Subject: New robot vacuum cleaner

Hello,

We sell household appliances and want a robot vacuum cleaner for flats and family homes. It should sweep and vacuum hard floors and carpets by itself while people are out or asleep. It is a mid-priced product: cost matters, but it must not feel cheap. We plan to sell 200,000 a year.

It has to get under furniture with 110 mm of clearance and turn round between chair legs 400 mm apart. Soft bristles may reach further. It should weigh less than 4 kg, drive at 0.25 m/s or more and cross door sills of 15 mm. We want 1.5 hours of normal cleaning per charge, at an average draw of 30 W from a 14.8 V supply. Suction should reach 1,800 Pa with the mouth closed, and the dust container should hold at least 0.4 litre.

It must find its way through several rooms in the dark, stop at stairs, and notice a touch anywhere on its front half before anything rigid hits the furniture. Owners must be able to empty it, change the filter and clear hair from the mouth without tools. Our service centres want to exchange wheels, battery and brush drives from below with a screwdriver.

Two accessories already exist, and the robot must fit them. The dock touches the middle of the robot's rear at 37 and 63 mm above the floor, up to 15 mm off centre. It supplies 19 V and 1.2 A and sends an infrared beacon. The wiping tank slides on from behind round a raised pad 223 mm wide and 67 mm long. It hangs on rails 230 mm across and catches on a lug 29 mm wide.

Please send us a design that we can take to toolmakers.

Kind regards

# The design

**What the rooms ask of the robot**

I take a mass of 3.6 kg, which is 35 N on the floor. The load cases are steady driving on carpet, a stalled wheel at a sill, the robot landing on one wheel, and the robot turned over for cleaning.

**1. A round body, 350 mm across**

A square front reaches further into corners, but its own corners swing out in a turn. If it extends as far ahead of the axle as it is wide to each side, a 400 mm turning circle leaves a half-width of 200/√2 = 141 mm, so 283 mm in all. A round body can use nearly the whole gap. At 350 mm it keeps 25 mm free on each side. The drive axle lies 4 mm behind the centre, so the body sweeps 358 mm in a turn.

**2. A laser scanner on top**

A camera needs light, and this robot works at night. A scanner inside the body would look out through one side only. The lid is 80 mm above the floor, and the 110 mm limit leaves room for a turret, which ends at 99.5 mm. A fixed cap on four posts shields the rotor. Each post covers 12° as seen from the axis and can block either the laser or its camera, so the scan has blind sectors.

**3. The wheel motor lies on the arm's pivot**

A motor in line with the wheel would start at the tyre's inner face, 110.5 mm from the centre line, and reach in to about 80 mm. The brush unit needs 100 mm. So the gearbox becomes a swing arm, 60 mm long, with the motor on its pivot ahead of the brush. The motor's leads then shift by less than 7 mm as the arm moves.

- The arm drops 25°, or 60.1 × sin 25° = 25 mm.
- A 14 N spring acts 27 mm above the pivot and gives 14 × 27/60.1 = 6.3 N at the tyre. Normally the robot's weight holds the arm against its upper stop.
- Three gear stages give 58:1. At 4,800 rpm the 70 mm wheel makes 83 rpm, or 0.30 m/s.

**4. The brush unit floats on the floor**

A mouth fixed at the belly's height would stand 10 mm above the floor. The rear edge of the floating one runs at 2.6 mm, and felt pads carry it. It pivots 52 mm behind the roller, which can rise 5.9 mm and sink 2.3 mm. Its nose is a 50° ramp, so a sill lifts it. A folding TPE boot joins it to the bin.

**5. Bin in the middle, fan behind it**

A drawer at the rear would compete with the dock contacts, the air grilles and the tank. The bin therefore lifts out under a lid. Its main room is about 207 × 48 × 46 mm. With the shallow front and the sump it holds 0.56 litre, less 0.06 for the filter.

The 56 mm impeller runs at 20,000 rpm, a tip speed of 58.6 m/s. Half of ρu² is 0.5 × 1.2 × 58.6² = 2,060 Pa, my estimate for a closed mouth. Silicone mounts carry the fan.

**6. Four cells in a square block**

Between the brush bay and the caster well there are 66 mm. Four 18650 cells side by side need 74 mm, so they lie two over two. They give 14.8 V × 3.2 Ah = 47 Wh.

**7. Weight at the front**

At full torque on both wheels, 1.2 N m tries to lift the nose. To resist that, the centre of gravity must lie 1.2/35.3 = 34 mm ahead of the axle. The battery and an iron weight of about 0.37 kg lie in front for this reason. These two alone bring (0.37 × 124 + 0.23 × 80)/3.6 = 18 mm. Whether the centre then reaches 34 mm is to be tested; if not, the weight must grow or the torque limit drop.

**8. Feeling and seeing obstacles**

The bumper covers the front half, moves 4 mm back and 2.5 mm to each side, and works two levers with light barriers. Four infrared sensors look down through the belly's edge. The front pair lies 24 mm ahead of the trailing caster roller, which gives 78 ms at full speed.

**What each drive needs and gets**

Motor torque is rated power over speed, multiplied by the ratio, before gear losses.

| Drive | Needs | Gets |
|---|---|---|
| Wheel | 0.15 N m | 6.0 mN m × 58 = 0.35 N m |
| Main brush | 0.05 N m | 8.8 mN m × 8.3 = 0.073 N m |
| Side brush | 0.03 N m | 1.54 mN m × 41.5 = 0.064 N m |
| Scanner | 4 mN m | 1.5 mN m × 6.2 = 9.3 mN m |
| Fan | 8 mN m | 8.6 mN m, direct |

The fan's margin of 7% rests on an estimated need and is to be tested. The wheels' rated torque pushes with 2 × 0.15/0.035 = 8.6 N, a quarter of the weight. At the 0.6 N m peak, the last wheel stage carries 0.6/0.0175 = 34 N on its teeth. Acetal gears always run on nylon ones. The whole weight on one wheel acts 5.9 mm from the middle of its bronze bush, whose inner end then sees 35/(5 × 10) × (1 + 6 × 5.9/10) = 3.2 MPa. A side load of 10 N at the tyre's 35 mm radius raises this to 7.4 MPa.

**How the pieces are made**

- At 200,000 a year nearly every piece is injection moulded. Shell walls are about 3 mm and most inner walls 1.4 to 2.3 mm, with draft on deep walls and rounded inside corners.
- ABS serves for shells, frames and ducts. Polycarbonate serves for the smoked bin, the windows and the scanner. Glass-filled PBT serves for the impeller and the fan's housing.
- Wheel axles, roller pin and caster stem are cold headed. The front weight is sand cast.
- Foam and felt pads and the roller's rubber blade are die cut. The guard's lip is cut from an extruded profile.
- Motors, bearings, bronze bushes, cells, sensors and screws are bought.

**Wiring**

The main board lies ahead of the bin. Wheel modules, brush drives and battery plug into sockets in the chassis floor. Leads to the fan, speaker and dock contacts run round the rim. The scanner's rotor gets power through two coils and returns data by light through its hollow hub, so no wire has to cross the turning joint.

**Order of assembly**

1. Build the wheel, brush, side brush, fan and scanner modules separately.
2. Fit sensors, weight, fan, ducts, speaker and main board to the chassis.
3. Plug in the dock contacts' lead and close the upper shell with 14 screws from below.
4. Fit scanner, turret and bumper from outside.
5. Turn the robot over. Fit wheels, brush unit, side drive and battery, then the bottom cover with eight screws.
6. Add caster, side brush, lid, bin and front plate.

For service, the side brush's screw and the cover's eight screws open the underside. Each wheel module then has three screws, the side drive three and the brush unit two; the battery only unplugs.

**Check against the brief**

- Furniture clearance 110 mm: met, 99.5 mm.
- Turning within 400 mm: met. The hard body sweeps 358 mm and the side brush's flexible arms 368 mm; its bristles reach 46 mm past the rim.
- Under 4 kg: to be tested by weighing; I design for 3.6 kg.
- 0.25 m/s: met at 14.4 V, 0.30 m/s. At the pack's lowest 12 V it is about 0.30 × 12/14.4 = 0.25 m/s, without margin, so a faster motor may be needed.
- 1.5 hours at 30 W and 14.8 V: to be tested. The nominal capacity gives 47.4/30 = 1.58 hours when new. That margin of 5% can be lost to the pack's cut-off voltage and to ageing, and full suction shortens the run, so cells of higher capacity may be needed.
- 15 mm sills: to be tested. The belly's edge is a 26° ramp, but the caster's dome behind it is steeper than 45° and soon meets the sill. Tyre grip may limit the push. The dome needs a flatter front before release.
- 1,800 Pa: to be tested.
- 0.4 litre of dust: met, about 0.5 litre.
- Finding its way in the dark: to be tested, with the turret's posts as blind sectors.
- Stairs: to be tested. No sensor looks down at the rear, so reversing must stay on floor already covered. Just after it, the caster roller leads and leaves 12 mm; braking within that must be worked out.
- Touch on the front half: missed at the turret, which stands 21 mm above the bumper and has no touch sensor, so a furniture edge 80 to 99 mm up can hit it unnoticed. Before release, the turret must get touch sensing of its own that stops the drives before anything rigid hits the furniture. The model still lacks this sensing. Three things have to be worked out: how far a yielding edge round the cap must give, when each 10 ms of delay costs 3 mm at full speed; how its leads get down past the scanner without widening the blind sectors; and how the front plate then goes on, as it passes over the bare cap with only 0.3 mm to spare all round. The bumper itself is to be tested for the lightest blow at the flanks.
- Cleaning without tools: met for bin, filter and main brush. The side brush has one screw.
- Service from below: met.
- Dock and tank: sizes met. The contacts are 42 mm long, for the 15 mm offset. A receiver behind the bumper's front window picks up the beacon; its range is to be tested. Charging at 16.8 V × 1 A takes 17 of the dock's 23 W; losses and logic must fit in the rest.
- Mid-priced product: not costed.
- Hard floors and carpets, with people asleep: pick-up and noise are to be measured.
- Ready for toolmakers: not yet. Turret, front plate, caster dome and a catch for the lid must be settled first.

Two further points stay open. The lid is held shut only by its weight and falls open when the robot is turned over, so it needs a catch. And there is no separate stop button: either key stops the drives.

design.py (build123d, millimetres) builds the pieces and their assembly, and ends with product, the parts list, where each made piece names the folder of its shop programs. Its other words: bodies: what moves as one, the first standing still; joins: how the copies of a body hold; joints: a tree, each at 0 in the pose drawn; stops: copies that meet at the end of a range; couples: gears, screws, belts and cables; followers: pushed along until they touch; rolls: how it runs on the floor; springs: their two ends; cables: drawn only; order: each copy with the way it comes from, and how far; show: about six seconds of the product at work; along: threaded on before the wire is fixed; bends: pressed aside as the other moves; in_place: wound, tied or threaded where it sits; limbs: a latch, tab or flap that bends as part of its piece; yearly: how many are made in a year; spec: the ratings, loads, sizes and flows of such a product; drives: what moves each axis. Part 1 of 5:

FILE: design.py
"""Round robot vacuum cleaner with a laser turret, standing on its wheels.

Its pieces are drawn with +y forward and +x to its right; the whole then faces -y.
Its weight holds the wheel arms at their upper stops; lifted, they drop.
"""

import math
from functools import cache

from build123d import *


# Mouldings and screws
SHELL, WALL, THIN, DRAFT = 3.0, 2.0, 1.6, 0.6  # walls and draft
COVE, THIN_COVE = 1.2, 0.8  # radius in the inside corners of the thicker and the thinner walls
SHUT_OFF = 4  # lean of the edges along which the halves of a mould shut on each other
SIDES = (1, -1)  # right, left
BOSS, PILOT, CLEAR = 6.0, 2.3, 3.4  # for 2.9 thread-forming screws
SMALL_BOSS, SMALL_PILOT, SMALL_CLEAR = 4.8, 1.75, 2.6  # for 2.2 thread-forming screws
SINK_D = 6.0  # head of a 3 mm countersunk screw
GRIP, TIGHT = 0.04, 0.08  # interference of a press fit, and of one on a knurl; on the diameter
CRUSH = 0.12  # height of the ribs that keep a smooth press fit tight through a moulding's tolerance

# Body
BODY_R, RIM_Z, RIM_TOP_R, RIM_TOP = 175, 24, 174.05, 78.5
BELLY_Z, BELLY_R, LAND_Z, LAND_R = 10, 145, 22, 169.5
COVER_R, COVER_FRONT_R, COVER_TOP = 172.3, 165.3, BELLY_Z + SHELL
FLOOR_Z, FLOOR_TOP, CHASSIS_R = RIM_Z, RIM_Z + SHELL, BODY_R - SHELL - 0.25
DECK_Z, DECK_UNDER, DECK_R, TOP_Z, LID_R = 77, 75, 159.6, 80, 167.5
CEILING = DECK_Z - SHELL
CHANNEL_Z, CHANNEL_UNDER, TRIM_R = 74, 72, (160.2, 171.5)
SHELL_END_Y, BUMPER_END_Y, SEAM_Y = -6.5, -2, 42
STEP_Y, PAD_X, PAD_Y, PAD_FOOT_Y, PAD_R, LUG_X, LUG_Y = -50, 111.5, -116.5, -126, 29, 14.5, -129
RAIL_X, RAIL_Y, RAIL_NOSE = 115, -86.5, 3
COVER_SCREWS = [(s * x, y) for x, y in ((47.6, 47.6), (75, 129)) for s in SIDES]
COVER_SEAT = 14.5
SIDE_SCREWS = [(s * 157.3, -44.5) for s in SIDES]
REAR_SCREWS = [(s * 53.8, -153) for s in SIDES]
TOWERS = [(s * x, y) for x, y in ((43, 138), (151.5, 0), (140, -58), (120, -90), (64, -92)) for s in SIDES] + [(60, 66), (-59.5, 49.5), (66, -138), (-108, 84)]
TOWER_TOP, SADDLES = 64, [(151.5, 0), (140, -58)]  # the harness lies in a saddle beside these towers
GRILLE_X, GRILLE_Z, GRILLE_PITCH, GRILLE_SLOT = (67.2, 133.7), 52, 4.05, 1.5
GRILLE_TIPS = (132.4, 130.8, 128.9, 126.4, 122.2)
GRILLE_ROWS = (((70.4, 95.6), (98.2, 108.4)), ((70.4, 82.2), (84.8, 108.4)))
CONTACT_Z, CONTACT_Y, CONTACT_L, CONTACT_W, CONTACT_T, CONTACT_TAB, CONTACT_LEG = (63, 37), -172.9, 42, 9, 1, 4, 7.5
TOOL_AT, TOOL_FLOOR = (0, -126), 72
KEYS, KEY_D = [(s * 10, 122) for s in SIDES], 13
PLATE_PIN, PLATE_PEGS = (0, 106), [(s * x, y) for x, y in ((115, 80), (70, 112)) for s in SIDES]  # the pin locates, the pegs grip in slots
PEG_D, PEG_END = 4, 72.5
TRIM_PEG_R, TRIM_PEGS = 165.5, (100, 140, 180, 220, 260)
FRONT_TRIM_PEGS = (-80, -40, 0, 40, 80)

# Lid
HINGE_X, HINGE_Y, HINGE_Z, HINGE_W, HINGE_PIN, HINGE_R, LID_SWING = 77, 55, 72.8, 13, 4, (16.6, 22), 100
HINGE_FOOT = (26.6, 39)  # where an arm is welded into the lid
LEDGE_Y, LEDGE_Z, LUG_R = HINGE_Y - HINGE_R[1] - 0.4, DECK_UNDER - WALL, 23.8  # the open lid's stop
KEEPER_SCREWS = [(s * HINGE_X, 67) for s in SIDES]

# Bumper
BUMPER_WALL, BUMPER_TRAVEL = 2.8, 4
BUMPER_SIDE, BUMPER_RAMP = 2.5, 1.5  # its travel to each side, and how far it then rides back on the ramps that centre it
BUMPER_MOVES = [(0, 0), (BUMPER_SIDE, -BUMPER_RAMP), (0, -BUMPER_TRAVEL), (-BUMPER_SIDE, -BUMPER_RAMP)]
GUIDE_R, GUIDE_BEARING, GUIDE_D = 161, 74, 4  # a peg at each side of its strip floats in a window of the chassis
BUMPER_BORE = BODY_R - BUMPER_WALL
STRIP_R, STRIP_Z, STRIP_SEAT, STRIP_TOP, COLUMN_R = (167, 174.6), 21.5, 25, FLOOR_TOP + 0.2, 169.3
COLUMNS = [s * a for a in (13.8, 28.5, 50.7, 85.8) for s in SIDES]
BUMPER_RIBS = [s * a for a in (44, 71) for s in SIDES]
WINDOW_X, WINDOW_Z, EYE_Y, EYE_Z, EYE_D = 33, (46, 68), 36, 53, 16
LEVER_R, LEVER_BEARINGS, LEVER_ARM, LEVER_Z = 153, (28.5, -41.5), 19, 31
SENSOR_SCREWS, SENSOR_TOP = [(-7.5, 0), (3, -7.5), (27.5, -1)], 36
LEAF_AT, LEAF_ANGLE, LEAF_Z, LEAF_T, LEAF_W, LEAF_OFFSET, LEAF_L, LEAF_RISE = (24, 147), 17, 43, 0.4, 6, 7, 33.3, 4
LEAF_BEND, LEAF_FOOT, LEAF_HOLE = 1.6, 4.5, 3.2
RECEIVER_SCREWS, RECEIVER_Z = [(s * 10, 149.5) for s in SIDES], 48
WALL_SENSOR_SCREW, WALL_SENSOR_PEG, WALL_SENSOR_Z = (152.5, 19), (152.5, 24.5), 46
CLIFFS = [(r, s * a, z) for r, a, z in ((158, 17, 16.4), (161.5, 64.4, 18.1)) for s in SIDES]  # radius, bearing, height of the window
CLIFF_L, CLIFF_W, CLIFF_SLOPE = 29, 6, (LAND_Z - BELLY_Z) / (LAND_R - BELLY_R)
PANE_X, PANE_L, PANE_W, PANE_T = 7.25, 12.4, 3.9, 1.3  # one for the emitter, one for the receiver
PANE_GATE = (4.4, 0.4, 2.3)  # tip of the pip through which a pane is fed
CLIFF_EAR = 5.9  # from the window to the face of its ears that lies against the chassis

# Gears: module, teeth of the pinion, teeth of the wheel. Acetal always runs on nylon; teeth and pins are packed with a PTFE grease for plastics.
WHEEL_STAGE_1, WHEEL_STAGE_2 = (0.5, 13, 51), (0.7, 13, 50)
BRUSH_STAGE_2, SIDE_STAGE = (0.7, 13, 28), (0.5, 13, 45)
SHIFT, BACKLASH, GEAR_PIN, PIN_HOLE, PIN_FLOOR = 0.3, 0.14, 2, 2.02, 0.6
THRUST_PAD, END_PLAY = 3.6, 0.15  # at each end of a gear
NYLON_PLAY = 0.16  # off a moulded shaft that runs in a bush; nylon swells
CASE_DEPTH, LAYER_A, LAYER_B = 12, (2.0, 6.2), (6.6, 10.0)  # across a gear case, from its motor face
MOTOR_SCREW, NARROW_SCREW, SPOT_FACE = 8.5, 8, 1.4  # tapped holes of the 370 motor and of the others, from the shaft; wall under their screws


def centres(stage):
    return stage[0] * (stage[1] + stage[2]) / 2


def ratio(stage):
    return stage[2] / stage[1]


# Motors
WHEEL_RPM, BRUSH_RPM, SIDE_RPM, LIDAR_RPM, FAN_RPM = 4800, 10800, 6200, 1900, 20000

# Wheel modules
WHEEL_R, TYRE_X, TYRE_W, TREAD, TREAD_DEPTH, RIM_R = 35, 119, 17, 22, 1.6, 30.4
CASE_X, PIVOT_Y, DROP, TRUNNION = 128.3, 56, 25, 5
GEAR_1_U = -centres(WHEEL_STAGE_1)
GEAR_2_U = GEAR_1_U - centres(WHEEL_STAGE_2)
AXLE_U = GEAR_2_U - centres(WHEEL_STAGE_2)
AXLE_Y, AXLE_D, AXLE_W = PIVOT_Y + AXLE_U, 5, (-16, 10)
JOURNAL, JOURNAL_W = AXLE_D - 0.03, (-8.6, 1.9)  # ground to e7, for a sintered bush of 5 H7
HUB_D, GEAR_D, HUB_GRIP = 4.6, 5.1, 0.06  # the axle's ends; the hub's passes through the bush with its knurl
WHEEL_RATIO = ratio(WHEEL_STAGE_1) * ratio(WHEEL_STAGE_2) ** 2
CASE_R, SLEEVE_R, SLEEVE_BORE, SLEEVE_L, HORN, LEAD_ANGLE = 20.3, 14.3, 25.5, 36.2, 27, 30
STOP_PEG, STOP_PEG_D = (-5.6, 20), 5  # on the horn: it is stopped level, so that the spring can't lever the arm out of its forks
STOP_Y = PIVOT_Y + STOP_PEG[0] * math.cos(math.radians(DROP)) - STOP_PEG[1] * math.sin(math.radians(DROP)) - STOP_PEG_D / 2
SKIRT_X = 108.6  # 1.5 from the wheel's dish, which has 0.9 of side play at most
CASE_SCREWS = [(-49, 17.8), (-49, -17.8), (0, HORN)]
FRAME_SCREWS = [(151.6, -28), (151.6, 32), (79, 58)]
SPRING_X, SPRING_BAR, BAR_D, SPRING_D, SPRING_WIRE = 134.6, -34, 4.6, 7, 0.8
POST_Y = (-42.5, -27)  # the post that carries the bar
SPRING_Y = (SPRING_BAR - (BAR_D + SPRING_WIRE) / 2, PIVOT_Y + 2.38 + SPRING_WIRE / 2)
LIFT_SWITCH, LIFT_TRAVEL, LIFT_STROKE, FINGER_R = (91.5, 66, 19.1), 1.4, 2.2, 18

# Caster
CASTER_Y, CASTER_WELL, CASTER_TRAIL, CASTER_R, CASTER_ANGLE = 133.5, 48, 6, 10, 41
STEM_D, STEM_Z, STEM_HEAD, SOCKET_D, CASTER_ROOF = 5, (22.8, 39.7), (7.5, 1.5), 9, 30.5
WEIGHT_SCREWS, WEIGHT_Z, WEIGHT_EAR, WEIGHT_TOP = [(s * 44, 112) for s in SIDES], 33, 38, 54

# Main brush
ROLLER_Y, ROLLER_Z, ROLLER_R, ROLLER_X, CORE_R = 7, 19.5, 20.1, 78.5, 9.5  # the bristles bend 0.6 as they pass the floor
FLOAT_Y, FLOAT, SINK, CHAMBER_R, CHAMBER_X = -45, 6.5, 2.5, 21.8, 86  # the deck rides on its felt pads, and can rise and sink by these angles
GUARD_X, GUARD_Z, MOUTH_X, MOUTH_Y, WIRE_X, WIRE_D = 100.3, 2.6, 84, (-7, 24.7), 29.3, 1
SKID_X, SKID_Z = 84.6, 0.9
GUARD_Y, NOSE_Z, NOSE_FOOT = 29.7, 13.4, (24.9, 7.7)  # the guard's nose is a ramp that starts above the belly even when the deck has sunk, so a sill lifts the deck
WIRE_ENDS, WIRE_LEG, WIRE_BEND = ((22.2, 7.0), (-5.2, 2.1)), 6.5, 2
LATCH_X, LATCH_Y, LATCH_TRAVEL, LATCH_SPRING, SMALL_SPRING_D = 48.8, -27, 3.4, 8.4, 4
BRACKET_SCREWS, BRACKET_Z = [(s * 98, -57) for s in SIDES], 16
BRUSH_MOTOR, BRUSH_MOTOR_L, BRUSH_MOTOR_BOSS = (-16, 32), 47, 10  # in the gear case: ahead of and above the roller's axis
BRUSH_CASE_SCREWS = [(17, 22), (-24.5, 20), (16, 4)]
BRUSH_LUGS = [(-79, -18, 30), (-79, 1, 44.5)]
CHIMNEY, CHIMNEY_TOP, THROAT_Z = (38, -22, -9), 51, 32  # its front wall ends blunt over the roller
BRUSH_RATIO = ratio(WHEEL_STAGE_2) * ratio(BRUSH_STAGE_2)

# Side brush
SIDE_AT, SIDE_HOLE, SIDE_REACH, SIDE_ARM, SIDE_ANGLE, SIDE_DROOP = (109, 94.5), 33, 77, 37, 29, 7
SIDE_TURN, SIDE_PITCH, SIDE_CASE_R, SIDE_Z = 5, centres(SIDE_STAGE), 13.9, (20, 32.2, 34)
SIDE_EARS = [(106, 113), (70, 110), (72, 71.5)]
SIDE_RATIO = ratio(SIDE_STAGE) ** 3

# Laser turret
TURRET_Y, CAP_R, CAP_Z, HEIGHT, RING_R, CAGE_POSTS = 46, 37.5, 88, 99.5, (39, 45.5), (55, 125, 235, 305)
POST_R, POST_HALF, POST_TOP = (31.8, 35.2), 6, 95.5  # the cap's skirt is welded over the posts, and leaves 6.5 of them free
FLANGE = [(45, 3), (67, 22), (67, 43), (62, 47), (62, 72), (45, 89)]
CAGE_SCREWS = [(s * x, y) for x, y in ((51, 56), (14, 85)) for s in SIDES]
LIDAR_Z, LIDAR_EAR_TOP, LIDAR_MOTOR = 62, 65, (46, -10)
LIDAR_EARS = [(s * x, y) for x, y in ((30, 30), (22, -32)) for s in SIDES]
BELT_Z, BELT_D, ROTOR_R, PULLEY_R, ROTOR_DECK = 70.4, 1.5, 28.6, 4, 75
LIDAR_RATIO = (ROTOR_R + BELT_D / 2) / (PULLEY_R + BELT_D / 2)
HOOD_SCREWS, HOOD_SEAT, FINDER_SCREWS = (60, 180, 300), 91.2, [(s * 14, -3) for s in SIDES]

# Bin and air path
WELL_X, WELL_Y, BIN_X, BIN_Y, BIN_TOP, BIN_WALL = 106.4, (-86, -2), 105.7, (-82.5, -2.4), 76.9, 2.3
BIN_SLOPE = ((-2.5, 59), (-29.5, 58.4))
SUMP_X, SUMP_Y, SUMP_Z = 84, -54.5, 15.4
DOOR_Y, DOOR_Z, DOOR_SWING, BIN_LATCH_TRAVEL = -26, 73.3, 90, 3
CATCH_X, CATCH_Y, CATCH_Z, CATCH_BITE = 90, BIN_Y[0] - 0.9, 67.6, 0.6  # the door's two catches
SEAL_Y, SEAL_X, SEAL_Z, SEAL_T = -20.8, 103.2, (70.9, 74.9), 2.4  # foam along the door's hinge
FILTER_X, FILTER_H, FILTER_Z = 75, 42, 46
FILTER_SEAL, FILTER_GAP = 3, 2.1  # a foam collar holds the filter in the bin's wall and seals it there
FAN_AT, SCROLL_AT, SCROLL_R, SCROLL_Z, IMPELLER_R, INLET_D = (3, -125), (6, -127.5), 36.5, (40, 55), 28, 30
FAN_EARS, FAN_MOTOR_Z = [(-30, -103), (42, -103), (38, -156)], 65
MOUNT_D, MOUNT_T = (5.4, 7.8, 11), 1.6  # the fan floats between silicone mounts: bore, neck and flange, and the flange's thickness
MOUNT_TOP = SCROLL_Z[0] + THIN + MOUNT_T - 0.1
INLET_R, INLET_Y, INLET_Z, WINDOW_SILL = 29, -90.4, (25.8, 38.5), 28.7  # the inlet duct
OUTLET_X, OUTLET_Y = -39, (-164, -141)
DUCT_EARS, DUCT_EAR_Z, DUCT_TOP = [(-55, -119.5), (-88, -101)], 34, 71.5
GASKET_T, FAN_GASKET_T, MUFFLER_T, BATTERY_PAD_T = 3, 2.2, 6, 3  # foam; gaskets and pad are squeezed by a third
SPEAKER_BEARING, SPEAKER_R, SPEAKER_Z = 143, 155, 48

# Battery and main board
BATTERY_AT, BATTERY_WELL, BATTERY_ROOF = (3, 76), (-52, 44, 55.5, 96.5), 52.3
CELL_D, BATTERY_L = 18.4, 70  # 18650 cells
BOARD_Z, BOARD_T = 58.4, 1.6
BOARD_EDGE = [(-84, 73), (-44, 73), (-36, 86), (36, 86), (44, 73), (72, 73), (72, 115), (56, 131), (-68, 131), (-84, 115)]
BOARD_SCREWS = [(-77, 80), (0, 114), (40, 92), (48, 124.5), (-48, 124.5)]
PLUGS = {  # side-entry sockets on the board's edge: place of the mouth and its bearing
    "battery": (-52, 73, 180), "main brush": (-68.5, 73, 180), "left wheel": (-84, 93, 270), "left sensors": (-26, 131, 0), "dock receiver": (0, 131, 0),
    "right sensors": (26, 131, 0), "wall sensor": (60.5, 126.5, 45), "speaker": (67.5, 119.5, 45), "charging": (72, 108, 90), "fan": (72, 98, 90),
    "right wheel": (72, 83.5, 90), "side brush": (50, 73, 180), "lidar": (-22, 86, 180)}
RADIO_PLUG = (12, 114)
CONNECTORS = {  # in the chassis floor, where the modules plug in from below: place, bearing of the row, poles, pitch
    "right wheel": (70, 54, 0, 7, 2.5), "left wheel": (-70, 54, 0, 7, 2.5), "main brush": (-12, 47, 90, 2, 2.5), "side brush": (57, 113, 0, 2, 2.5), "battery": (-61, 80.5, 0, 3, 4.2)}
SOCKET_TOP, PLUG_FOOT, SIDE_LEAD = 34, 19.5, (54.8, 101.6)
SHELL_PLUG = (90, 55)  # on the bin well's rear wall, where the lead of the charging contacts plugs in


# Outlines for sketches
def polar(r, bearing):
    """A point at this radius, so many degrees clockwise from straight ahead."""
    return r * math.sin(math.radians(bearing)), r * math.cos(math.radians(bearing))


def facing(r, bearing, z=0):
    """A place at this radius and bearing, with its +y pointing outward."""
    return Pos(*polar(r, bearing), z) * Rot(0, 0, -bearing)


def spot(place, *point):
    return tuple((place * Pos(*point)).position)


def outline(points, r=0):
    face = Face(Wire.make_polygon(points))
    face = face if face.normal_at().Z > 0 else Face(Wire.make_polygon(points[::-1]))
    return face.fillet_2d(r, face.vertices()) if r else face


def rect(x0, x1, y0, y1, r=0):
    return outline([(x0, y0), (x1, y0), (x1, y1), (x0, y1)], r)


def disc(d, at=(0, 0)):
    return Face(Wire.make_circle(d / 2, Plane((at[0], at[1], 0))))


def discs(d, points):
    return [disc(d, point) for point in points]


def hull(*circles):
    """The outline that a band takes round these circles (x, y, r)."""
    ways = [math.radians(a + 0.37) for a in range(360)]
    outer = [max(circles, key=lambda c: c[0] * math.cos(a) + c[1] * math.sin(a) + c[2]) for a in ways]
    ring = [c for c, before in zip(outer, outer[-1:] + outer) if c != before]
    on = lambda c, a: (c[0] + c[2] * math.cos(a), c[1] + c[2] * math.sin(a))
    leave = [math.atan2(b[1] - a[1], b[0] - a[0]) - math.acos((a[2] - b[2]) / math.dist(a[:2], b[:2])) for a, b in zip(ring, ring[1:] + ring)]
    edges = []
    for k, circle in enumerate(ring):
        sweep = (leave[k] - leave[k - 1]) % math.tau
        edges.append(Edge.make_three_point_arc(*(on(circle, leave[k - 1] + sweep * f) for f in (0, 0.5, 1))))
        edges.append(Edge.make_line(on(circle, leave[k]), on(ring[(k + 1) % len(ring)], leave[k])))
    return Face(Wire(edges))


def slot(a, b, width):
    return hull((*a, width / 2), (*b, width / 2))


def contour(*points):
    """A closed outline of lines; a pair of points stands for an arc through the first to the second."""
    edges, here = [], points[0]
    for step in (*points[1:], points[0]):
        if isinstance(step[0], tuple):
            edges.append(Edge.make_three_point_arc(here, *step))
        elif step != here:
            edges.append(Edge.make_line(here, step))
        here = step[1] if isinstance(step[0], tuple) else step
    face = Face(Wire(edges))
    return face if face.normal_at().Z > 0 else -face


def sector(r0, r1, first, last):
    middle = (first + last) / 2
    return contour(polar(r0, first), polar(r1, first), (polar(r1, middle), polar(r1, last)), polar(r0, last), (polar(r0, middle), polar(r0, first)))


def flat(shapes):
    return [face for shape in (shapes if isinstance(shapes, (list, tuple)) else [shapes]) for face in shape.faces()]


def both(shapes):
    """These outlines, and their mirror images on the left side."""
    return [*flat(shapes), *(face.mirror(Plane.YZ) for face in flat(shapes))]


def pairs(points):
    return [(s * x, y) for s in SIDES for x, y in points]


def teeth(module, count, shift):
    """Involute teeth at 20 degrees, with a tooth on +x."""
    angle, pitch = math.radians(20), module * count / 2
    base, root, tip = pitch * math.cos(angle), pitch - module * (1.25 - shift), pitch + module * (0.95 + shift)
    involute = lambda r: math.tan(math.acos(min(base / r, 1))) - math.acos(min(base / r, 1))
    half = lambda r: (math.pi / 2 + 2 * shift * math.tan(angle) - BACKLASH / 2) / count + involute(pitch) - involute(r)
    foot = base if base > root + 0.1 * module else root
    points = []
    for k in range(count):
        at = lambda r, side: (r * math.cos(k * math.tau / count + side * half(r)), r * math.sin(k * math.tau / count + side * half(r)))
        points += [at(root, -1), at(foot, -1), (at((foot + tip) / 2, -1), at(tip, -1)), at(tip, 1), (at((foot + tip) / 2, 1), at(foot, 1)), at(root, 1)]
    return contour(*points)


def pinion(stage):
    return teeth(stage[0], stage[1], SHIFT)


def gear(stage):
    return teeth(stage[0], stage[2], -SHIFT)


def meshed(stage, turn, toward):
    """The angle of a wheel whose pinion is turned by `turn` and sees it in the direction `toward`."""
    return toward + 180 + 180 / stage[2] - (turn - toward) / ratio(stage)


# Features, for use inside BuildPart
def prism(face, z0, z1, lean=None, on=Plane.XY):
    """An extrusion that narrows from z0 toward z1 by the draft; up to 3 mm deep it needs none."""
    lean = (DRAFT if abs(z1 - z0) > 3.001 else 0) if lean is None else lean
    solid = Solid.extrude(face.translate((0, 0, z0)), (0, 0, z1 - z0))
    if lean:
        walls = [wall for wall in solid.faces() if abs(wall.normal_at().Z) < 0.01]
        solid = solid.draft(walls, Plane((0, 0, z0), z_dir=(0, 0, z1 - z0)), lean)
    return solid.moved(on.location)


def pad(shapes, z0, z1, lean=None, on=Plane.XY, mode=Mode.ADD):
    add([prism(face, z0, z1, lean, on) for face in flat(shapes)], mode=mode)


def pocket(shapes, z0, z1, lean=None, on=Plane.XY):
    pad(shapes, z0, z1, lean, on, Mode.SUBTRACT)


def corners(solid, inside):
    """A solid's sharp inside corners, or its outside ones."""
    sides = {}
    for face in solid.faces():
        for edge in face.edges():
            sides.setdefault(edge, []).append((face.normal_at(edge @ 0.5), edge % 0.5))
    turns = {edge: pair[0][0].cross(pair[1][0]).dot(pair[0][1]) for edge, pair in sides.items() if len(pair) == 2}
    return [edge for edge, turn in turns.items() if (-turn if inside else turn) > 0.35]


def at_level(edge, z):
    return all(abs((edge @ t).Z - z) < 1e-3 for t in (0, 0.5, 1))


def rounded(solid, mouth, radius=COVE):
    """A body or a room with a radius on all its corners, but for the rim at the level of its mouth."""
    solid = solid.solid()
    return solid.fillet(radius, [edge for edge in corners(solid, True) + corners(solid, False) if not at_level(edge, mouth)])


def cup(face, z0, z1, radius, lean=None):
    """A prism with a radius on all corners but the rim at z0."""
    return rounded(prism(face, z0, z1, lean), z0, radius)


def hollow(shapes, z0, z1, radius=COVE, lean=None):
    """A pocket with a radius in its corners."""
    add([cup(face, z0, z1, radius, lean) for face in flat(shapes)], mode=Mode.SUBTRACT)


def roots(part, z, radius=COVE):
    """Rounds the inside corners where walls stand on the level z."""
    fillet([edge for edge in corners(part.part, True) if at_level(edge, z)], radius)


def lathe(section, on=Plane.XY):
    """A section (radius, height) revolved about the plane's normal."""
    return Solid.revolve(Plane.XZ * section, 360, Axis.Z).moved(Rot(0, 0, 93)).moved(on.location)


def turned(*points, on=Plane.XY, mode=Mode.ADD):
    add(lathe(contour(*points), on), mode=mode)


def bosses(points, z0, z1, d=BOSS, pilot=PILOT, depth=None):
    """Screw bosses that stand from z0 to z1, cored from their free end."""
    way = 1 if z1 > z0 else -1
    pad(discs(d, points), z0, z1)
    pocket(discs(pilot, points), z1, z0 if depth is None else z1 - way * depth)


def crush_rib(height=CRUSH):
    """The section of a rib that points along +y from a face at y = 0."""
    return outline([(-height - 0.4, -0.4), (height + 0.4, -0.4), (0, height)])


def crush_ribs(d, z0, z1, at=(0, 0), bore=True, count=4):
    """Ribs in a bore or on a peg of this diameter; they get lower toward z1."""
    pad([Pos(*at) * facing(d / 2, 360 * k / count) * Rot(0, 0, 180 * bore) * crush_rib() for k in range(count)], z0, z1, DRAFT)


def seat(d, z0, z1, at=(0, 0)):
    """The bore for a bush: two core pins meet in its middle, and each forms 3 mm of it straight and ribbed, behind a lead-in."""
    r, middle = (d - GRIP) / 2, (z0 + z1) / 2
    turned((0, z0), (r + 0.4, z0), (r + 0.01, middle - 2.9), (r, middle), (r + 0.01, middle + 2.9), (r + 0.4, z1), (0, z1), on=Plane((*at, 0)), mode=Mode.SUBTRACT)
    for way in SIDES:
        crush_ribs(2 * r, middle, middle + way * 2.8, at)


def countersinks(points, z, way):
    add([lathe(contour((0, 0), (SINK_D / 2, 0), (CLEAR / 2, way * (SINK_D - CLEAR) / 2), (CLEAR / 2, way * 2.01), (0, way * 2.01)), Plane((x, y, z))) for x, y in points], mode=Mode.SUBTRACT)


def cored(blank, slides):
    """A moulding, less what its side cores form."""
    with BuildPart() as part:
        add(blank)
        add([solid for cores, _ in slides for solid in cores], mode=Mode.SUBTRACT)
    return part.part


def mirrored(piece, about):
    with BuildPart() as part:
        add(piece)
        mirror(about=about, mode=Mode.REPLACE)
    return part.part


FRONT = Plane((0, 0, 0), (-1, 0, 0), (0, 1, 0))  # looks along +y, with its y upward
LEAN = math.tan(math.radians(DRAFT))


# Chassis, shells and trim
WELL_WALL, WELL_END = 2.3, 44


def wheel_well(grow):
    """The three rooms of the right wheel well, over the tyre, the arm's head and the motor: outline and roof height."""
    inner = max(108 - grow, WELL_X)
    return [(rect(inner, 145 + grow, -WELL_END - grow, WELL_END + grow), 71.2 + grow),
            (outline([(inner, 42), (145 + grow, 42), (145 + grow, 58.8 + 0.23 * grow), (138.5 + 0.62 * grow, 72 + grow), (inner, 72 + grow)]), 67.5 + grow),
            (rect(86.6 - grow, 112, 40.5 - grow, 72 + grow), 51 + grow)]


def wheel_housings(grow, z):
    """Both wheel wells from this level up: the rooms in them, or with their walls."""
    first, *others = (prism(shape, z, roof) for shape, roof in wheel_well(grow))
    right = rounded(first + others, z)
    return [right, right.mirror(Plane.YZ)]


def floating(point, r):
    """The circles that a round part of the bumper fills at the ends of its travel."""
    return [(point[0] + x, point[1] + y, r) for x, y in BUMPER_MOVES]


def inside_bumper(r):
    """What stays clear of the bumper's face of this radius, wherever the bumper is pushed."""
    right, back, left = discs(2 * r, BUMPER_MOVES[1:])
    return right & back & left


def side_case_outline(r):
    return hull((0, 0, r), (-3 * SIDE_PITCH, 0, r))


def cliff_slots(play):
    return [facing(r, bearing) * rect(-CLIFF_L / 2 - play, CLIFF_L / 2 + play, -CLIFF_W / 2 - play, CLIFF_W / 2 + play, 1.5) for r, bearing, _ in CLIFFS]


SIDE_DRIVE = Pos(*SIDE_AT) * Rot(0, 0, SIDE_TURN)
LEVERS = [facing(LEVER_R, bearing) for bearing in LEVER_BEARINGS]
SENSOR_POINTS = [spot(place, *point)[:2] for place in LEVERS for point in SENSOR_SCREWS]
LEAF_SEATS = (LEAF_Z - LEAF_W / 2 - LEAF_RISE, LEAF_Z + LEAF_W / 2 + LEAF_RISE - LEAF_T)


def socket_place(name):
    x, y, bearing, *_ = CONNECTORS[name]
    return Pos(x, y) * Rot(0, 0, -bearing)


def socket_size(name):
    """Half the length and half the width of a connector."""
    poles, pitch = CONNECTORS[name][3:]
    return poles * pitch / 2 + 1.2, pitch / 2 + 1.55


def cliff_ears():
    return both(rect(CLIFF_L / 2 - 1, CLIFF_L / 2 + 2, -1.5, 0.8))


def inlet_outline(grow):
    (x, y), r = FAN_AT, INLET_R + grow
    return contour((x + r, INLET_Y), (x - r, INLET_Y), (x - r, y), ((x, y - r), (x + r, y)))


def inlet_window():
    return rect(-FAN_AT[0] - INLET_R + THIN, -FAN_AT[0] + INLET_R - THIN, WINDOW_SILL, INLET_Z[1] - THIN, 1)


def standing(floor, walls, radius=COVE):
    """The floor with these walls on it, and a radius in each inside corner that they make."""
    solid = (floor + walls).solid()
    return solid.fillet(radius, [edge for edge in corners(solid, True) if (edge @ 0.5).Z > FLOOR_TOP - 0.01])


@cache
def chassis_blank():
    x0, x1, y0, y1 = BATTERY_WELL
    collar = rect(x0 - WELL_WALL, x1 + WELL_WALL, y0 - WELL_WALL, y1 + WELL_WALL, 5)
    with BuildPart() as part:
        # floor; its front edge stops the bumper
        pad(disc(2 * CHASSIS_R) & (rect(-200, 200, -200, SHELL_END_Y) + inside_bumper(BUMPER_BORE - 0.05)), FLOOR_Z, FLOOR_TOP)
        floor = part.part
        # bin well, battery well, caster dome with its socket, speaker wall, and hollow towers for the shell screws
        towers = [prism(face, FLOOR_TOP, TOWER_TOP) for face in discs(10.6, TOWERS)]
        side = [(WELL_X + SHELL, WELL_Y[0] - SHELL), (WELL_X + SHELL, -WELL_END - WELL_WALL), (118, -WELL_END - WELL_WALL), (118, WELL_Y[1])]
        add(standing(floor, [prism(outline(side + [(-x, y) for x, y in side[::-1]], 3), FLOOR_TOP, CEILING - 0.2), cup(collar, FLOOR_TOP, BATTERY_ROOF + WALL, COVE + WALL),
                             cup(disc(CASTER_WELL + 2 * WALL, (0, CASTER_Y)), FLOOR_TOP, CASTER_ROOF + WALL, COVE + WALL), prism(disc(SOCKET_D + 4, (0, CASTER_Y)), CASTER_ROOF + WALL, 44),
                             prism(facing(SPEAKER_R, SPEAKER_BEARING) * rect(-12, 12, -2.4, 0), FLOOR_TOP, SPEAKER_Z + 12), *towers]))
        # wheel wells, and the front wall of the brush bay between them
        add(standing(floor, [*wheel_housings(WELL_WALL, FLOOR_TOP), prism(rect(-86, 86, 39, 41.4), FLOOR_TOP, 45), *towers]))
        # rim walls, the sill under the fan's outlet, and the ribs that stiffen the floor
        ribs = [rect(x - 0.8, x + 0.8, y, WELL_Y[0] - 1) for x, y in ((48, -160), (80, -148), (106, -130))] + [rect(33.5, 130, -110.8, -109.2), rect(33.5, 84, -130.4, -128.8)]
        ribs += both([rect(107.5, 154, -72.8, -71.2), rect(129.2, 130.8, -97, -45)]) + [rect(-70.8, -69.2, 68, 122), rect(-120, -53, 92.2, 93.8)]
        rims = [(sector(159.3, 161.3, 47, 57), 42), (sector(159.8, 161.8, 79, 98), 42), (sector(168.4, 170.8, 96, 125), 58)]
        add(standing(floor, [prism(face, FLOOR_TOP, top) for shape, top in rims for face in both(shape)], THIN_COVE))
        add(standing(floor, [prism(rect(OUTLET_X, OUTLET_X + 1.8, *OUTLET_Y), FLOOR_TOP, SCROLL_Z[0] - 0.2), *(prism(face, FLOOR_TOP, FLOOR_TOP + 9) for face in ribs)], THIN_COVE))
        pad([rect(x - 0.9, x + 0.9, 40, y0 - 1) for x in (-30, 0, 30)], FLOOR_TOP, 45)
        # under the floor: the bin's sump and the collar of the battery well; then the room for the bin
        add(cup(rect(-SUMP_X - WALL, SUMP_X + WALL, WELL_Y[0] - WALL, SUMP_Y + WALL, 4.5), FLOOR_Z, SUMP_Z - WALL, COVE + WALL))
        pad(collar, FLOOR_Z, COVER_SEAT + WALL + 0.2)
        roots(part, FLOOR_Z)
        room = prism(rect(-WELL_X, WELL_X, WELL_Y[0], 10, 2.5), DECK_UNDER, FLOOR_TOP) + prism(rect(-SUMP_X, SUMP_X, WELL_Y[0], SUMP_Y, 2.5), DECK_UNDER, SUMP_Z)
        add(rounded(room, DECK_UNDER), mode=Mode.SUBTRACT)
        # seat of the inlet duct; the notches take the bumper's screw columns, and the windows its pegs
        mouth = rect(FAN_AT[0] - INLET_R - 2.4, FAN_AT[0] + INLET_R + 2.4, INLET_Y - 1.9, WELL_Y[0] - SHELL + WALL * LEAN)
        pocket(inlet_outline(0.1) + mouth, FLOOR_TOP + WALL, INLET_Z[0])
        notches = [hull(*floating(polar(COLUMN_R, bearing), 3.9), *floating(polar(COLUMN_R + 10, bearing), 3.9)) for bearing in COLUMNS]
        windows = [hull(*floating(polar(GUIDE_R, s * GUIDE_BEARING), GUIDE_D / 2 + 0.02)) for s in SIDES]
        pocket([*notches, *windows, rect(-30, 30, -200, 0.6 - CHASSIS_R)], FLOOR_Z, FLOOR_TOP)  # and a flat behind, for the gate's stub
        # saddles for the harness, posts for the board
        pad([rect(x + 4, x + 15, y - 1.2, y + 1.2) for x, y in SADDLES], FLOOR_TOP, 59.2)
        pad([rect(x + 12.6, x + 14.6, y - 0.85, y + 0.85) for x, y in SADDLES], 59.2, 70.5)
        pad(discs(7.2, BOARD_SCREWS), FLOOR_TOP, BOARD_Z)
        pad(disc(4, (-32, 91)), BATTERY_ROOF + WALL, BOARD_Z)
        # bosses on top
        bosses(pairs(FRAME_SCREWS) + SIDE_EARS + SIDE_SCREWS + REAR_SCREWS, FLOOR_TOP, 34)
        pocket(discs(PILOT - 0.2, pairs(FRAME_SCREWS) + SIDE_EARS + SIDE_SCREWS + REAR_SCREWS), FLOOR_Z, FLOOR_TOP)
        bosses(WEIGHT_SCREWS, FLOOR_TOP, WEIGHT_Z, d=7, depth=8)
        bosses(FAN_EARS, FLOOR_TOP, INLET_Z[1] - THIN)
        bosses(DUCT_EARS, FLOOR_TOP, DUCT_EAR_Z, depth=8.6)
        bosses(SENSOR_POINTS, FLOOR_TOP, SENSOR_TOP, SMALL_BOSS, SMALL_PILOT)
        bosses(RECEIVER_SCREWS, CASTER_ROOF + WALL, RECEIVER_Z, SMALL_BOSS, SMALL_PILOT, 10)
        pad(slot(WALL_SENSOR_SCREW, WALL_SENSOR_PEG, 2.8), FLOOR_TOP, WALL_SENSOR_Z)
        pad(disc(2, WALL_SENSOR_PEG), WALL_SENSOR_Z, WALL_SENSOR_Z + 1.5)
        bosses([WALL_SENSOR_SCREW], FLOOR_TOP, WALL_SENSOR_Z, SMALL_BOSS, SMALL_PILOT, 10)
        for side, top in zip(SIDES, LEAF_SEATS):  # a nub beside each leaf spring's foot keeps it from turning
            place = Pos(side * LEAF_AT[0], LEAF_AT[1]) * Rot(0, 0, side * LEAF_ANGLE)
            pad(place * rect(side * 1, side * 6.8, 0.6, 3.8), FLOOR_TOP, top)
            pad(place * rect(side * (LEAF_FOOT + 0.1), side * 6.4, 1, 3.4), top, top + 1.5)
            bosses([(side * LEAF_AT[0], LEAF_AT[1])], FLOOR_TOP, top, depth=10)
        pad([place * disc(5) for place in LEVERS], FLOOR_TOP, LEVER_Z - 3.1)
        pad([place * disc(3) for place in LEVERS], LEVER_Z - 3.1, SENSOR_TOP - 0.3)
        # rooms that are open below
        add(wheel_housings(0, FLOOR_Z), mode=Mode.SUBTRACT)
        hollow(rect(*BATTERY_WELL, 3), FLOOR_Z, BATTERY_ROOF)
        pocket(rect(*BATTERY_WELL, 3), FLOOR_Z, COVER_TOP, -DRAFT)
        hollow(disc(CASTER_WELL, (0, CASTER_Y)), FLOOR_Z, CASTER_ROOF)
        hollow(disc(SOCKET_D, (0, CASTER_Y)), CASTER_ROOF, 42.4, THIN_COVE)
        pocket(discs(7.2, TOWERS), FLOOR_Z - COVE, TOWER_TOP - WALL)
        pocket(discs(CLEAR, TOWERS), TOWER_TOP - WALL, TOWER_TOP)
        pocket(discs(3.6, [BOARD_SCREWS[k] for k in (0, 1, 3, 4)]), FLOOR_Z, BOARD_Z - 11)
        pocket(discs(PILOT, BOARD_SCREWS), BOARD_Z, BOARD_Z - 9)
        # ribs that locate the battery
        (x, y), side = BATTERY_AT, CELL_D + 0.3
        ribs = [rect(x + u - 0.9, x + u + 0.9, y + s * side, y + s * (side + 3)) for u in (-22, 22) for s in SIDES]
        ribs += [rect(x + BATTERY_L / 2 + 0.05, x1 + 1, y + s * 9 - 0.9, y + s * 9 + 0.9) for s in SIDES] + [rect(x - BATTERY_L / 2 - 1.9, x - BATTERY_L / 2 - 0.05, y + s * 14.5, y + s * (side + 3)) for s in SIDES]
        pad(ribs, BATTERY_ROOF, FLOOR_Z)
        # ribs in the wheel wells: they close the pivot bearings, and the arms bear on the rear ones
        pad(both(rect(85.8, 89.8, PIVOT_Y - 2.4, PIVOT_Y + 2.4)), 51, WHEEL_R + TRUNNION / 2 + 0.15)
        pad(both(rect(142.4, 145.6, PIVOT_Y - 2.5, PIVOT_Y + 2.5)), 67.5, WHEEL_R + TRUNNION / 2 + 0.15)
        pad(both(rect(CASE_X, CASE_X + 2.4, AXLE_Y - 2, AXLE_Y + 12)), 71.2, WHEEL_R + CASE_R)
        y, z = POST_Y[1] - 0.45, WHEEL_R + HORN  # the spring's post leans on this one
        lead_in = prism(outline([(y, 72), (y, z - 1), (y + 1.2, z - 3), (y + 3, z - 3), (y + 3, 72)]), -150, 150, 0, Plane.YZ)
        add([prism(face, 71.2, z - 3) & lead_in for face in both(rect(139, 145.6, y, y + 2.4))])
        # bosses below, and the upper halves of the brush deck's bearings
        bosses(COVER_SCREWS, FLOOR_Z, COVER_SEAT + WALL, depth=8.4)
        pad(both(rect(96.5, 99.5, -57, -40)), FLOOR_Z, ROLLER_Z)
        bosses(BRACKET_SCREWS, FLOOR_Z, ROLLER_Z, d=6.5, depth=FLOOR_TOP - ROLLER_Z)
        pocket(disc(4.2, (FLOAT_Y, ROLLER_Z)), -102, 102, 0, Plane.YZ)
        pad([facing(r, bearing) * ear for r, bearing, _ in CLIFFS[:2] for ear in cliff_ears()], FLOOR_Z, CLIFFS[0][2] + CLIFF_EAR)
        # openings: brush deck, side drive and its lead, cliff sensors, sockets
        pocket(rect(-103, 103, -39, 36.5, 2) + rect(-91.8, 91.8, -50.5, 0, 2) + rect(-101, -36, 30, 38.4, 1), FLOOR_Z, FLOOR_TOP + COVE)
        pocket(SIDE_DRIVE * side_case_outline(SIDE_CASE_R + 0.4) + disc(5, SIDE_LEAD), FLOOR_Z, FLOOR_TOP + COVE)
        pocket(cliff_slots(-GRIP / 2), CLIFFS[0][2] + CLIFF_EAR, FLOOR_TOP + COVE, 0)
        for name in CONNECTORS:
            half, side = socket_size(name)
            pocket(socket_place(name) * rect(-side - 0.1, side + 0.1, -half - 1.4, half + 1.4), FLOOR_Z, FLOOR_TOP)
    return part.part


def chassis_slides():
    """A slide from the rear forms the window through which the fan draws on the filter."""
    return [([prism(inlet_window(), WELL_Y[0] - SHELL - 0.6, WELL_Y[0] + 0.5, on=FRONT)], "-Y")]


@cache
def make_chassis():
    return cored(chassis_blank(), chassis_slides())


def belly(inset):
    """The cover's skin as a body of revolution, or the room inside it."""
    top = FLOOR_Z + inset
    slope = (LAND_Z - BELLY_Z) / (LAND_R - BELLY_R)
    rise = inset * math.hypot(1, slope)
    knee = BELLY_R - (rise - inset) / slope
    rim = COVER_R - inset
    return lathe(contour((0, BELLY_Z + inset), (knee, BELLY_Z + inset), (rim, BELLY_Z + rise + slope * (rim - BELLY_R)), (rim, top), (0, top)))


def tank_pad(inset):
    """The raised pad round which the water tank slides; its rear wall is a ramp."""
    def level(x, y, r, z):
        return contour((-x, -40), (-x, y + r), ((-x + r * 0.293, y + r * 0.293), (-x + r, y)), (x - r, y), ((x - r * 0.293, y + r * 0.293), (x, y + r)), (x, -40)).translate((0, 0, z)).outer_wire()
    edge = [(0, 0)] if inset else [(1.3, 0), (0.45, 0.35), (-0.1, 1.3)]  # rounded outside
    return Solid.make_loft([*(level(PAD_X - inset - back, PAD_Y + 0.5 * inset + back - 0.6 * up, PAD_R - back, BELLY_Z + inset + up) for back, up in edge),
                            level(PAD_X + 1.5 - inset, PAD_FOOT_Y - 1.5 + 0.5 * inset, PAD_R + 4, FLOOR_Z + inset)], ruled=True)


@cache
def make_bottom_cover():
    with BuildPart() as part:
        add(belly(0))
        pocket(rect(-200, 200, -200, STEP_Y), BELLY_Z, LAND_Z, 3)
        add(tank_pad(0))
        pad(rect(-LUG_X - 0.2, LUG_X + 0.2, LUG_Y - 0.2, PAD_Y + 2), LAND_Z, BELLY_Z, 1)
        # the tank hangs on a rail at each side of the pad; a window over it lets the mould part
        rail = outline([(PAD_X - 2, STEP_Y + 1), (RAIL_X, STEP_Y + 1), (RAIL_X, RAIL_Y + RAIL_NOSE), (RAIL_X - RAIL_NOSE + 0.5, RAIL_Y), (PAD_X - 2, RAIL_Y)])
        pad(both(rail), BELLY_Z, BELLY_Z + WALL)
        pocket(both(rect(PAD_X - 0.1, RAIL_X + 0.6, RAIL_Y - 0.6, STEP_Y + 0.05)), BELLY_Z + WALL, FLOOR_Z, -DRAFT)
        add(belly(SHELL) & prism(rect(-200, 200, STEP_Y + 1.4, 200), FLOOR_Z + 2, BELLY_Z, 2), mode=Mode.SUBTRACT)
        add(tank_pad(SHELL), mode=Mode.SUBTRACT)
        # the front half ends inside the bumper's strip
        pocket(rect(-200, 200, SHELL_END_Y - 1, 200) - disc(2 * COVER_FRONT_R), FLOOR_Z + 1, BELLY_Z)
        pocket(rect(-200, 200, SHELL_END_Y - 1, 200) - disc(300), STRIP_Z - 0.2, FLOOR_Z + 0.3)
        add([prism(face, FLOOR_Z, BELLY_Z) & belly(1.4) for face in both(rect(126.5, 142, 44, 55, 2))], mode=Mode.SUBTRACT)  # room for the dropped arms
        # two sockets in the lug take the tank's catches
        pocket(both(rect(1, LUG_X - 1.2, LUG_Y - 1.2, PAD_Y + 3.6)), FLOOR_Z, BELLY_Z + THIN, SHUT_OFF)
        # collar of the caster well, screw seats and ribs
        add(prism(disc(CASTER_WELL + 3.6, (0, CASTER_Y)), BELLY_Z + 0.5, FLOOR_Z - 0.2) & belly(0.4))
        add([prism(disc(11.4, point), BELLY_Z + 0.5, COVER_SEAT + WALL) & belly(0.4) for point in COVER_SCREWS])
        add([prism(disc(11, point), BELLY_Z + 0.5, FLOOR_Z) & belly(0.4) for point in SIDE_SCREWS])
        across = [(38, -82, -19), (38, -1, 82), (49, -42.5, -20), (49, 0, 42.5), (68, -69, -58), (68, 50, 69), (80, -116, -68), (92, -108, -58), (103, -97, 50), (114, -84, -28), (114, 28, 50),
                  (-96, -103, 103), (-106, -97, 97)]
        along = [(-100, 79, 100), (-80, 79, 117), (-60, 37, 69), (-60, 91, 128), (-36, 102, 137), (36, 102, 137), (48.8, 102, 132), (60, 37, 69), (-93, -107, -66), (93, -107, -66)]
        along += [(x, 37, 50) for x in (-20, 0, 20)] + [(17.5 * k, -112, -90) for k in range(-4, 5)]
        pad([rect(x0, x1, y - 1, y + 1) for y, x0, x1 in across] + [rect(x - 1, x + 1, y0, y1) for x, y0, y1 in along], COVER_TOP, FLOOR_Z - 0.2)
        pad(both(rect(LIFT_SWITCH[0] - 5, LIFT_SWITCH[0] + 5, LIFT_SWITCH[1] + 2, LIFT_SWITCH[1] + 4)), COVER_TOP, LIFT_SWITCH[2] - 3.1)  # keep the lift switches on their pegs
        pocket(discs(BOSS + 0.6, COVER_SCREWS), COVER_SEAT + WALL, FLOOR_Z, -DRAFT)
        pocket(discs(8, COVER_SCREWS), BELLY_Z, COVER_SEAT)
        pocket(discs(CLEAR, COVER_SCREWS), COVER_SEAT, COVER_SEAT + WALL)
        pocket(discs(7.8, SIDE_SCREWS), BELLY_Z, LAND_Z)
        pocket(discs(CLEAR, SIDE_SCREWS), LAND_Z, FLOOR_Z)
        countersinks(REAR_SCREWS, LAND_Z, 1)
        # openings
        pocket(disc(CASTER_WELL + 0.2, (0, CASTER_Y)), BELLY_Z, FLOOR_Z)
        pocket(disc(SIDE_HOLE, SIDE_AT), BELLY_Z, FLOOR_Z)
        pocket(outline([(-104, 30.5), (104, 30.5), (104, -38.2), (86.8, -38.2), (86.8, -34.5), (-86.8, -34.5), (-86.8, -38.2), (-104, -38.2)], 0.6), BELLY_Z, FLOOR_Z)
        pocket(both(outline([(108.5, -39), (133, -39), (133, -21.9), (142.7, -21.9), (142.7, 46.6), (108.5, 46.6)], 2)), BELLY_Z, FLOOR_Z)
        pocket([facing(r, bearing) * rect(-CLIFF_L / 2 - 0.4, CLIFF_L / 2 + 0.4, -CLIFF_W / 2 - 0.4, 9, 1.5) for r, bearing, _ in CLIFFS[2:]] + cliff_slots(0.4)[:2], BELLY_Z, FLOOR_Z)
        pocket(outline([(43, -59), (37, -54.5), (-43, -54.5), (-43, -110), (43, -110)], 1.5), BELLY_Z, BELLY_Z + 0.4)  # seat of the rating label
    return part.part


def skin(depth):
    """All that lies within the side wall's face, less this depth."""
    return lathe(contour((0, RIM_Z), (BODY_R - depth, RIM_Z), (RIM_TOP_R - depth, RIM_TOP), (0, RIM_TOP)))

def flange_outline(grow):
    face = outline(FLANGE + [(-x, y) for x, y in FLANGE[::-1]])
    return Face(face.outer_wire().offset_2d(grow, Kind.INTERSECTION)) if grow else face


def tool_recess(grow):
    x, y = TOOL_AT
    return hull((x - 17.5, y + 7, 8 + grow), (x - 17.5, y - 7, 8 + grow), (x + 13.5, y - 3, 12 + grow), (x + 13.5, y + 3, 12 + grow))


def plate_sockets(width):
    return [disc(width, PLATE_PIN)] + [slot((x - 0.5, y), (x + 0.5, y), width) for x, y in PLATE_PEGS]


def lidar_outline(grow):
    return hull((0, 0, 34.5 + grow), (*LIDAR_MOTOR, 13 + grow)) + [slot((0, 0), ear, 8 + 2 * grow) for ear in LIDAR_EARS]


LIDAR_SEATS = [(x, y + TURRET_Y) for x, y in LIDAR_EARS]
RIM_LIP = [(BODY_R, RIM_Z), (RIM_TOP_R + 0.01, RIM_TOP - 0.6), (RIM_TOP_R - 0.5, RIM_TOP), (171.9, RIM_TOP), (171.8, CHANNEL_Z)]


def wall_ends(bore, end_y, way):
    """Cuts a side wall off at end_y. Its ends face along way; the mould parts across each, along a bevel on its inner edge"""
    pocket(rect(-200, 200, end_y, way * 200), RIM_TOP, RIM_Z)
    x, y, high = math.sqrt(bore ** 2 - end_y ** 2) + 2.45, end_y + way * (RIM_TOP - RIM_Z) * LEAN, CHANNEL_UNDER - 0.5 - RIM_Z
    wedge = outline([(x + 1, y + way * 0.4), (x - 5, y + way * 0.4), (x - 5, y - way * 2)]).translate((0, 0, RIM_Z))
    bevel = Solid.extrude(wedge, Vector(-math.tan(math.radians(SHUT_OFF)), -way * LEAN, 1) * high)
    add([bevel, bevel.mirror(Plane.YZ)], mode=Mode.SUBTRACT)


@cache
def upper_shell_blank():
    with BuildPart() as part:
        # rear wall with the channel for the trim, and the deck
        turned((BODY_R - SHELL, RIM_Z), *RIM_LIP, (DECK_R + 0.1, CHANNEL_Z), (DECK_R, DECK_Z), (157.4, DECK_Z), (157.7, CHANNEL_UNDER), (RIM_TOP_R - SHELL + 0.1, CHANNEL_UNDER))
        pad(disc(2 * 158.5), CEILING, DECK_Z)
        wall_ends(BODY_R - SHELL, SHELL_END_Y - 0.5, 1)
        pad(inside_bumper(157.9) & rect(-200, 200, -20, 200), CEILING, DECK_Z)
        add(prism(rect(-25, 25, -180, -169.6), CHANNEL_UNDER, 30) & skin(1))  # backing for the contacts
        # under the deck: recess floors, hinge seats, skirt of the bin well, ribs and the brush deck's stop
        pad([flange_outline(2.2), rect(-47, 47, -1, 4)] + both([rect(HINGE_X - 14.4, HINGE_X + 14.4, 47, 74), rect(HINGE_X - 9, HINGE_X + 9, 24, LEDGE_Y + 3)]), DECK_UNDER, LEDGE_Z)
        pad(both(rect(HINGE_X - 11.7, HINGE_X + 11.7, HINGE_Y - 4.2, HINGE_Y + 4.2)), DECK_UNDER - WALL, 69, SHUT_OFF)
        pad(tool_recess(1.8), DECK_UNDER, TOOL_FLOOR - 1.8)
        pad(rect(-105.5, 105.5, WELL_Y[1], WELL_Y[1] + 1.8), CEILING, 65)
        pad(rect(59, 61.6, 3, 10.4), DECK_UNDER, ROLLER_Z + (ROLLER_Y - FLOAT_Y) * math.sin(math.radians(FLOAT)) + CHAMBER_R)
        pad([rect(-100, 100, 99.4, 100.6), rect(-60, 60, 141.4, 142.6), rect(-108, 108, -93.6, -92.4)] + both(rect(29.4, 30.6, 100, 142)), CEILING, CEILING - 2.5)
        pad(discs(6.4, TOWERS), DECK_UNDER, TOWER_TOP)
        pocket(discs(PILOT, TOWERS), TOWER_TOP, DECK_UNDER - WALL)
        pad(discs(14, LIDAR_SEATS), DECK_UNDER - WALL, LIDAR_Z - THIN, SHUT_OFF)
        pad(discs(BOSS, LIDAR_SEATS), LIDAR_Z - THIN, LIDAR_Z - 7)
        pad(discs(BOSS, CAGE_SCREWS + KEEPER_SCREWS), DECK_UNDER - WALL, 65.5)
        pad(plate_sockets(PEG_D + 3), DECK_UNDER, 72)
        # from above: recesses and holes
        pocket([flange_outline(0.3)] + both(rect(HINGE_X - 12.4, HINGE_X + 12.4, 49, 72, 2)), DECK_Z, DECK_UNDER)
        pocket(rect(-4, 4, FLANGE[-1][1] - 1, FLANGE[-1][1] + 1.3), DECK_Z, DECK_UNDER)  # room for the stub of the cage's gate
        pocket(tool_recess(0), DECK_Z, TOOL_FLOOR)
        pocket(disc(16, (TOOL_AT[0] + 20.5, TOOL_AT[1])), DECK_Z, DECK_Z - 1)
        pad([rect(TOOL_AT[0] - 7.6, TOOL_AT[0] - 6.4, TOOL_AT[1] + s * 10.4, TOOL_AT[1] + s * 15.6) for s in SIDES], TOOL_FLOOR, DECK_Z - 0.5)
        for side in SIDES:  # clips for the cleaning tool, each over a window
            clip = outline([(side * y + TOOL_AT[1], z) for y, z in ((13.05, TOOL_FLOOR), (13.85, TOOL_FLOOR), (13.75, 76.9), (13.1, 76.9), (12.7, 76.4), (12.7, 76.05), (13.05, 76.05))])
            pocket(rect(2.8, 7.2, TOOL_AT[1] + side * 11.4, TOOL_AT[1] + side * 13.05), TOOL_FLOOR, TOOL_FLOOR - 1.8, -SHUT_OFF)
            add(prism(clip, 0, 10, 0, Plane.YZ) & prism(rect(2.8, 7.2, -150, -100), TOOL_FLOOR, DECK_Z, SHUT_OFF))
        pocket(discs(PILOT, CAGE_SCREWS + KEEPER_SCREWS), DECK_UNDER, 66.4)
        pocket(plate_sockets(PEG_D), DECK_Z, 72)
        pocket(discs(3.6, [polar(TRIM_PEG_R, bearing) for bearing in TRIM_PEGS]), CHANNEL_Z, CHANNEL_UNDER)
        pocket(discs(6, KEYS) + discs(2, [(64.4, 10), (85.4, 10)]), DECK_Z, CEILING)
        pocket(Pos(0, TURRET_Y) * lidar_outline(0.45), DECK_UNDER, LIDAR_Z)  # the scanner comes out upward
        pocket(discs(PILOT, LIDAR_SEATS), LIDAR_Z, LIDAR_Z - 7)
        pocket(rect(-WELL_X, WELL_X, *WELL_Y, 4), DECK_Z, CEILING)
        pocket(rect(-4.8, 4.8, -3, 1.2), 65, DECK_UNDER + 0.3)  # room for the bin latch's tongue
        pocket(both(rect(HINGE_X - HINGE_W / 2 - 0.4, HINGE_X + HINGE_W / 2 + 0.4, LEDGE_Y, HINGE_Y + 7.6)), DECK_Z, 69)
        pocket(both(rect(HINGE_X - HINGE_W / 2 - 0.3, HINGE_X + HINGE_W / 2 + 0.3, 26, LEDGE_Y + 1)), DECK_Z, DECK_UNDER + 0.5)
        for side in SIDES:
            pocket(slot((HINGE_Y, HINGE_Z), (HINGE_Y, DECK_Z), HINGE_PIN + 0.3), side * HINGE_X - 12, side * HINGE_X + 12, 0, Plane.YZ)
    return part.part


def grille_outline(inset):
    high = 5 * GRILLE_PITCH - inset
    x0, x1 = GRILLE_X
    return hull((x0 + 4, GRILLE_Z + high - 4 + inset, 4 - inset), (x0 + 4, GRILLE_Z - high + 4 - inset, 4 - inset), (x1 - 5 * GRILLE_PITCH, GRILLE_Z, high))


@cache
def upper_shell_slides():
    """One slide, drawn to the rear, forms both grilles and the seats of the contacts."""
    slots = []
    for row in range(-4, 5):
        z = GRILLE_Z + row * GRILLE_PITCH
        slots += [slot((x0 + 0.75, z), (x1 - 0.75, z), GRILLE_SLOT) for x0, x1 in (*GRILLE_ROWS[row % 2], (111, GRILLE_TIPS[abs(row)]))]
    cores = [solid for face in both(slots) for solid in (prism(face, 100, 176, 0, Plane.XZ) - skin(SHELL + 1)).solids()]
    seams = both(grille_outline(0) - grille_outline(0.7)) + [rect(-24.5, 24.5, 29, 71, 9) - rect(-23.8, 23.8, 29.7, 70.3, 8.3)]
    cores += [solid for face in flat(seams) for solid in (prism(face, 100, 176, 0, Plane.XZ) - skin(0.35)).solids()]
    for z in CONTACT_Z:
        cores.append(prism(slot((-17.4, z), (17.4, z), CONTACT_W + 1), -CONTACT_Y, 176, 0, Plane.XZ))
        for side in SIDES:
            end, half = side * CONTACT_L / 2, CONTACT_TAB / 2
            cores.append(prism(rect(end - side * 2.1, end, z - half, z + half), -CONTACT_Y - 1.1, 174, 0, Plane.XZ))
            cores.append(prism(rect(end - side * CONTACT_T, end, z - half + GRIP / 2, z + half - GRIP / 2), 169, 174, 0, Plane.XZ))
    return [(cores, "-Y")]


def make_upper_shell():
    return cored(upper_shell_blank(), upper_shell_slides())


def top_plate():
    """The top of the robot as one disc, with its thinner border and rounded edge."""
    turned((0, DECK_Z), (147.5, DECK_Z), (149, DECK_Z + 1), (LID_R, DECK_Z + 1), (LID_R, DECK_Z + 1.6), ((LID_R - 1.6, TOP_Z - 0.4), (LID_R - 4, TOP_Z)), (0, TOP_Z))


def make_front_plate():
    with BuildPart() as part:
        top_plate()
        shape = (rect(-200, 200, SEAM_Y + 0.3, 200) + disc(2 * RING_R[1], (0, TURRET_Y))).faces()[0]
        pad(shape.fillet_2d(6, [v for v in shape.vertices() if abs(v.X) < 60 and abs(v.Y - SEAM_Y) < 1]), DECK_Z, TOP_Z, mode=Mode.INTERSECT)
        pocket(slot(*KEYS, 20.4), DECK_Z, DECK_Z + 1)
        r = (PEG_D + GRIP) / 2
        for x, y in (PLATE_PIN, *PLATE_PEGS):
            turned((0, DECK_Z), (r, DECK_Z), (r - 0.04, PEG_END + 0.7), (r - 0.35, PEG_END), (0, PEG_END), on=Plane((x, y, 0)))
            crush_ribs(2 * r, DECK_Z, PEG_END + 1, (x, y), bore=False)
        turned((0, DECK_Z), (CAP_R + 0.3, DECK_Z), (CAP_R + 0.3, DECK_Z + 1), (RING_R[0], TOP_Z), (0, TOP_Z), on=Plane((0, TURRET_Y, 0)), mode=Mode.SUBTRACT)
        pocket(discs(KEY_D + 0.5, KEYS), TOP_Z, DECK_Z)
    return part.part


def make_lid():
    with BuildPart() as part:
        top_plate()
        shape = (rect(-200, 200, -200, SEAM_Y - 0.3) - disc(2 * RING_R[1] + 1.4, (0, TURRET_Y))).faces()[0]
        pad(shape.fillet_2d(5.5, [v for v in shape.vertices() if abs(v.X) < 60 and abs(v.Y - SEAM_Y) < 1]), TOP_Z, DECK_Z, 20, mode=Mode.INTERSECT)  # the bevel clears the front plate
        turned((0, DECK_Z), (17, DECK_Z), (17, DECK_Z + 1), (12, DECK_Z + 1.6), (0, DECK_Z + 1.6), on=Plane((0, -LID_R - 2, 0)), mode=Mode.SUBTRACT)  # finger scoop
        pocket(both(rect(HINGE_X - HINGE_W / 2 - 0.1, HINGE_X + HINGE_W / 2 + 0.1, HINGE_FOOT[0] - 0.1, HINGE_FOOT[1] + 0.1)), DECK_Z, DECK_Z + 1.3)
    return part.part
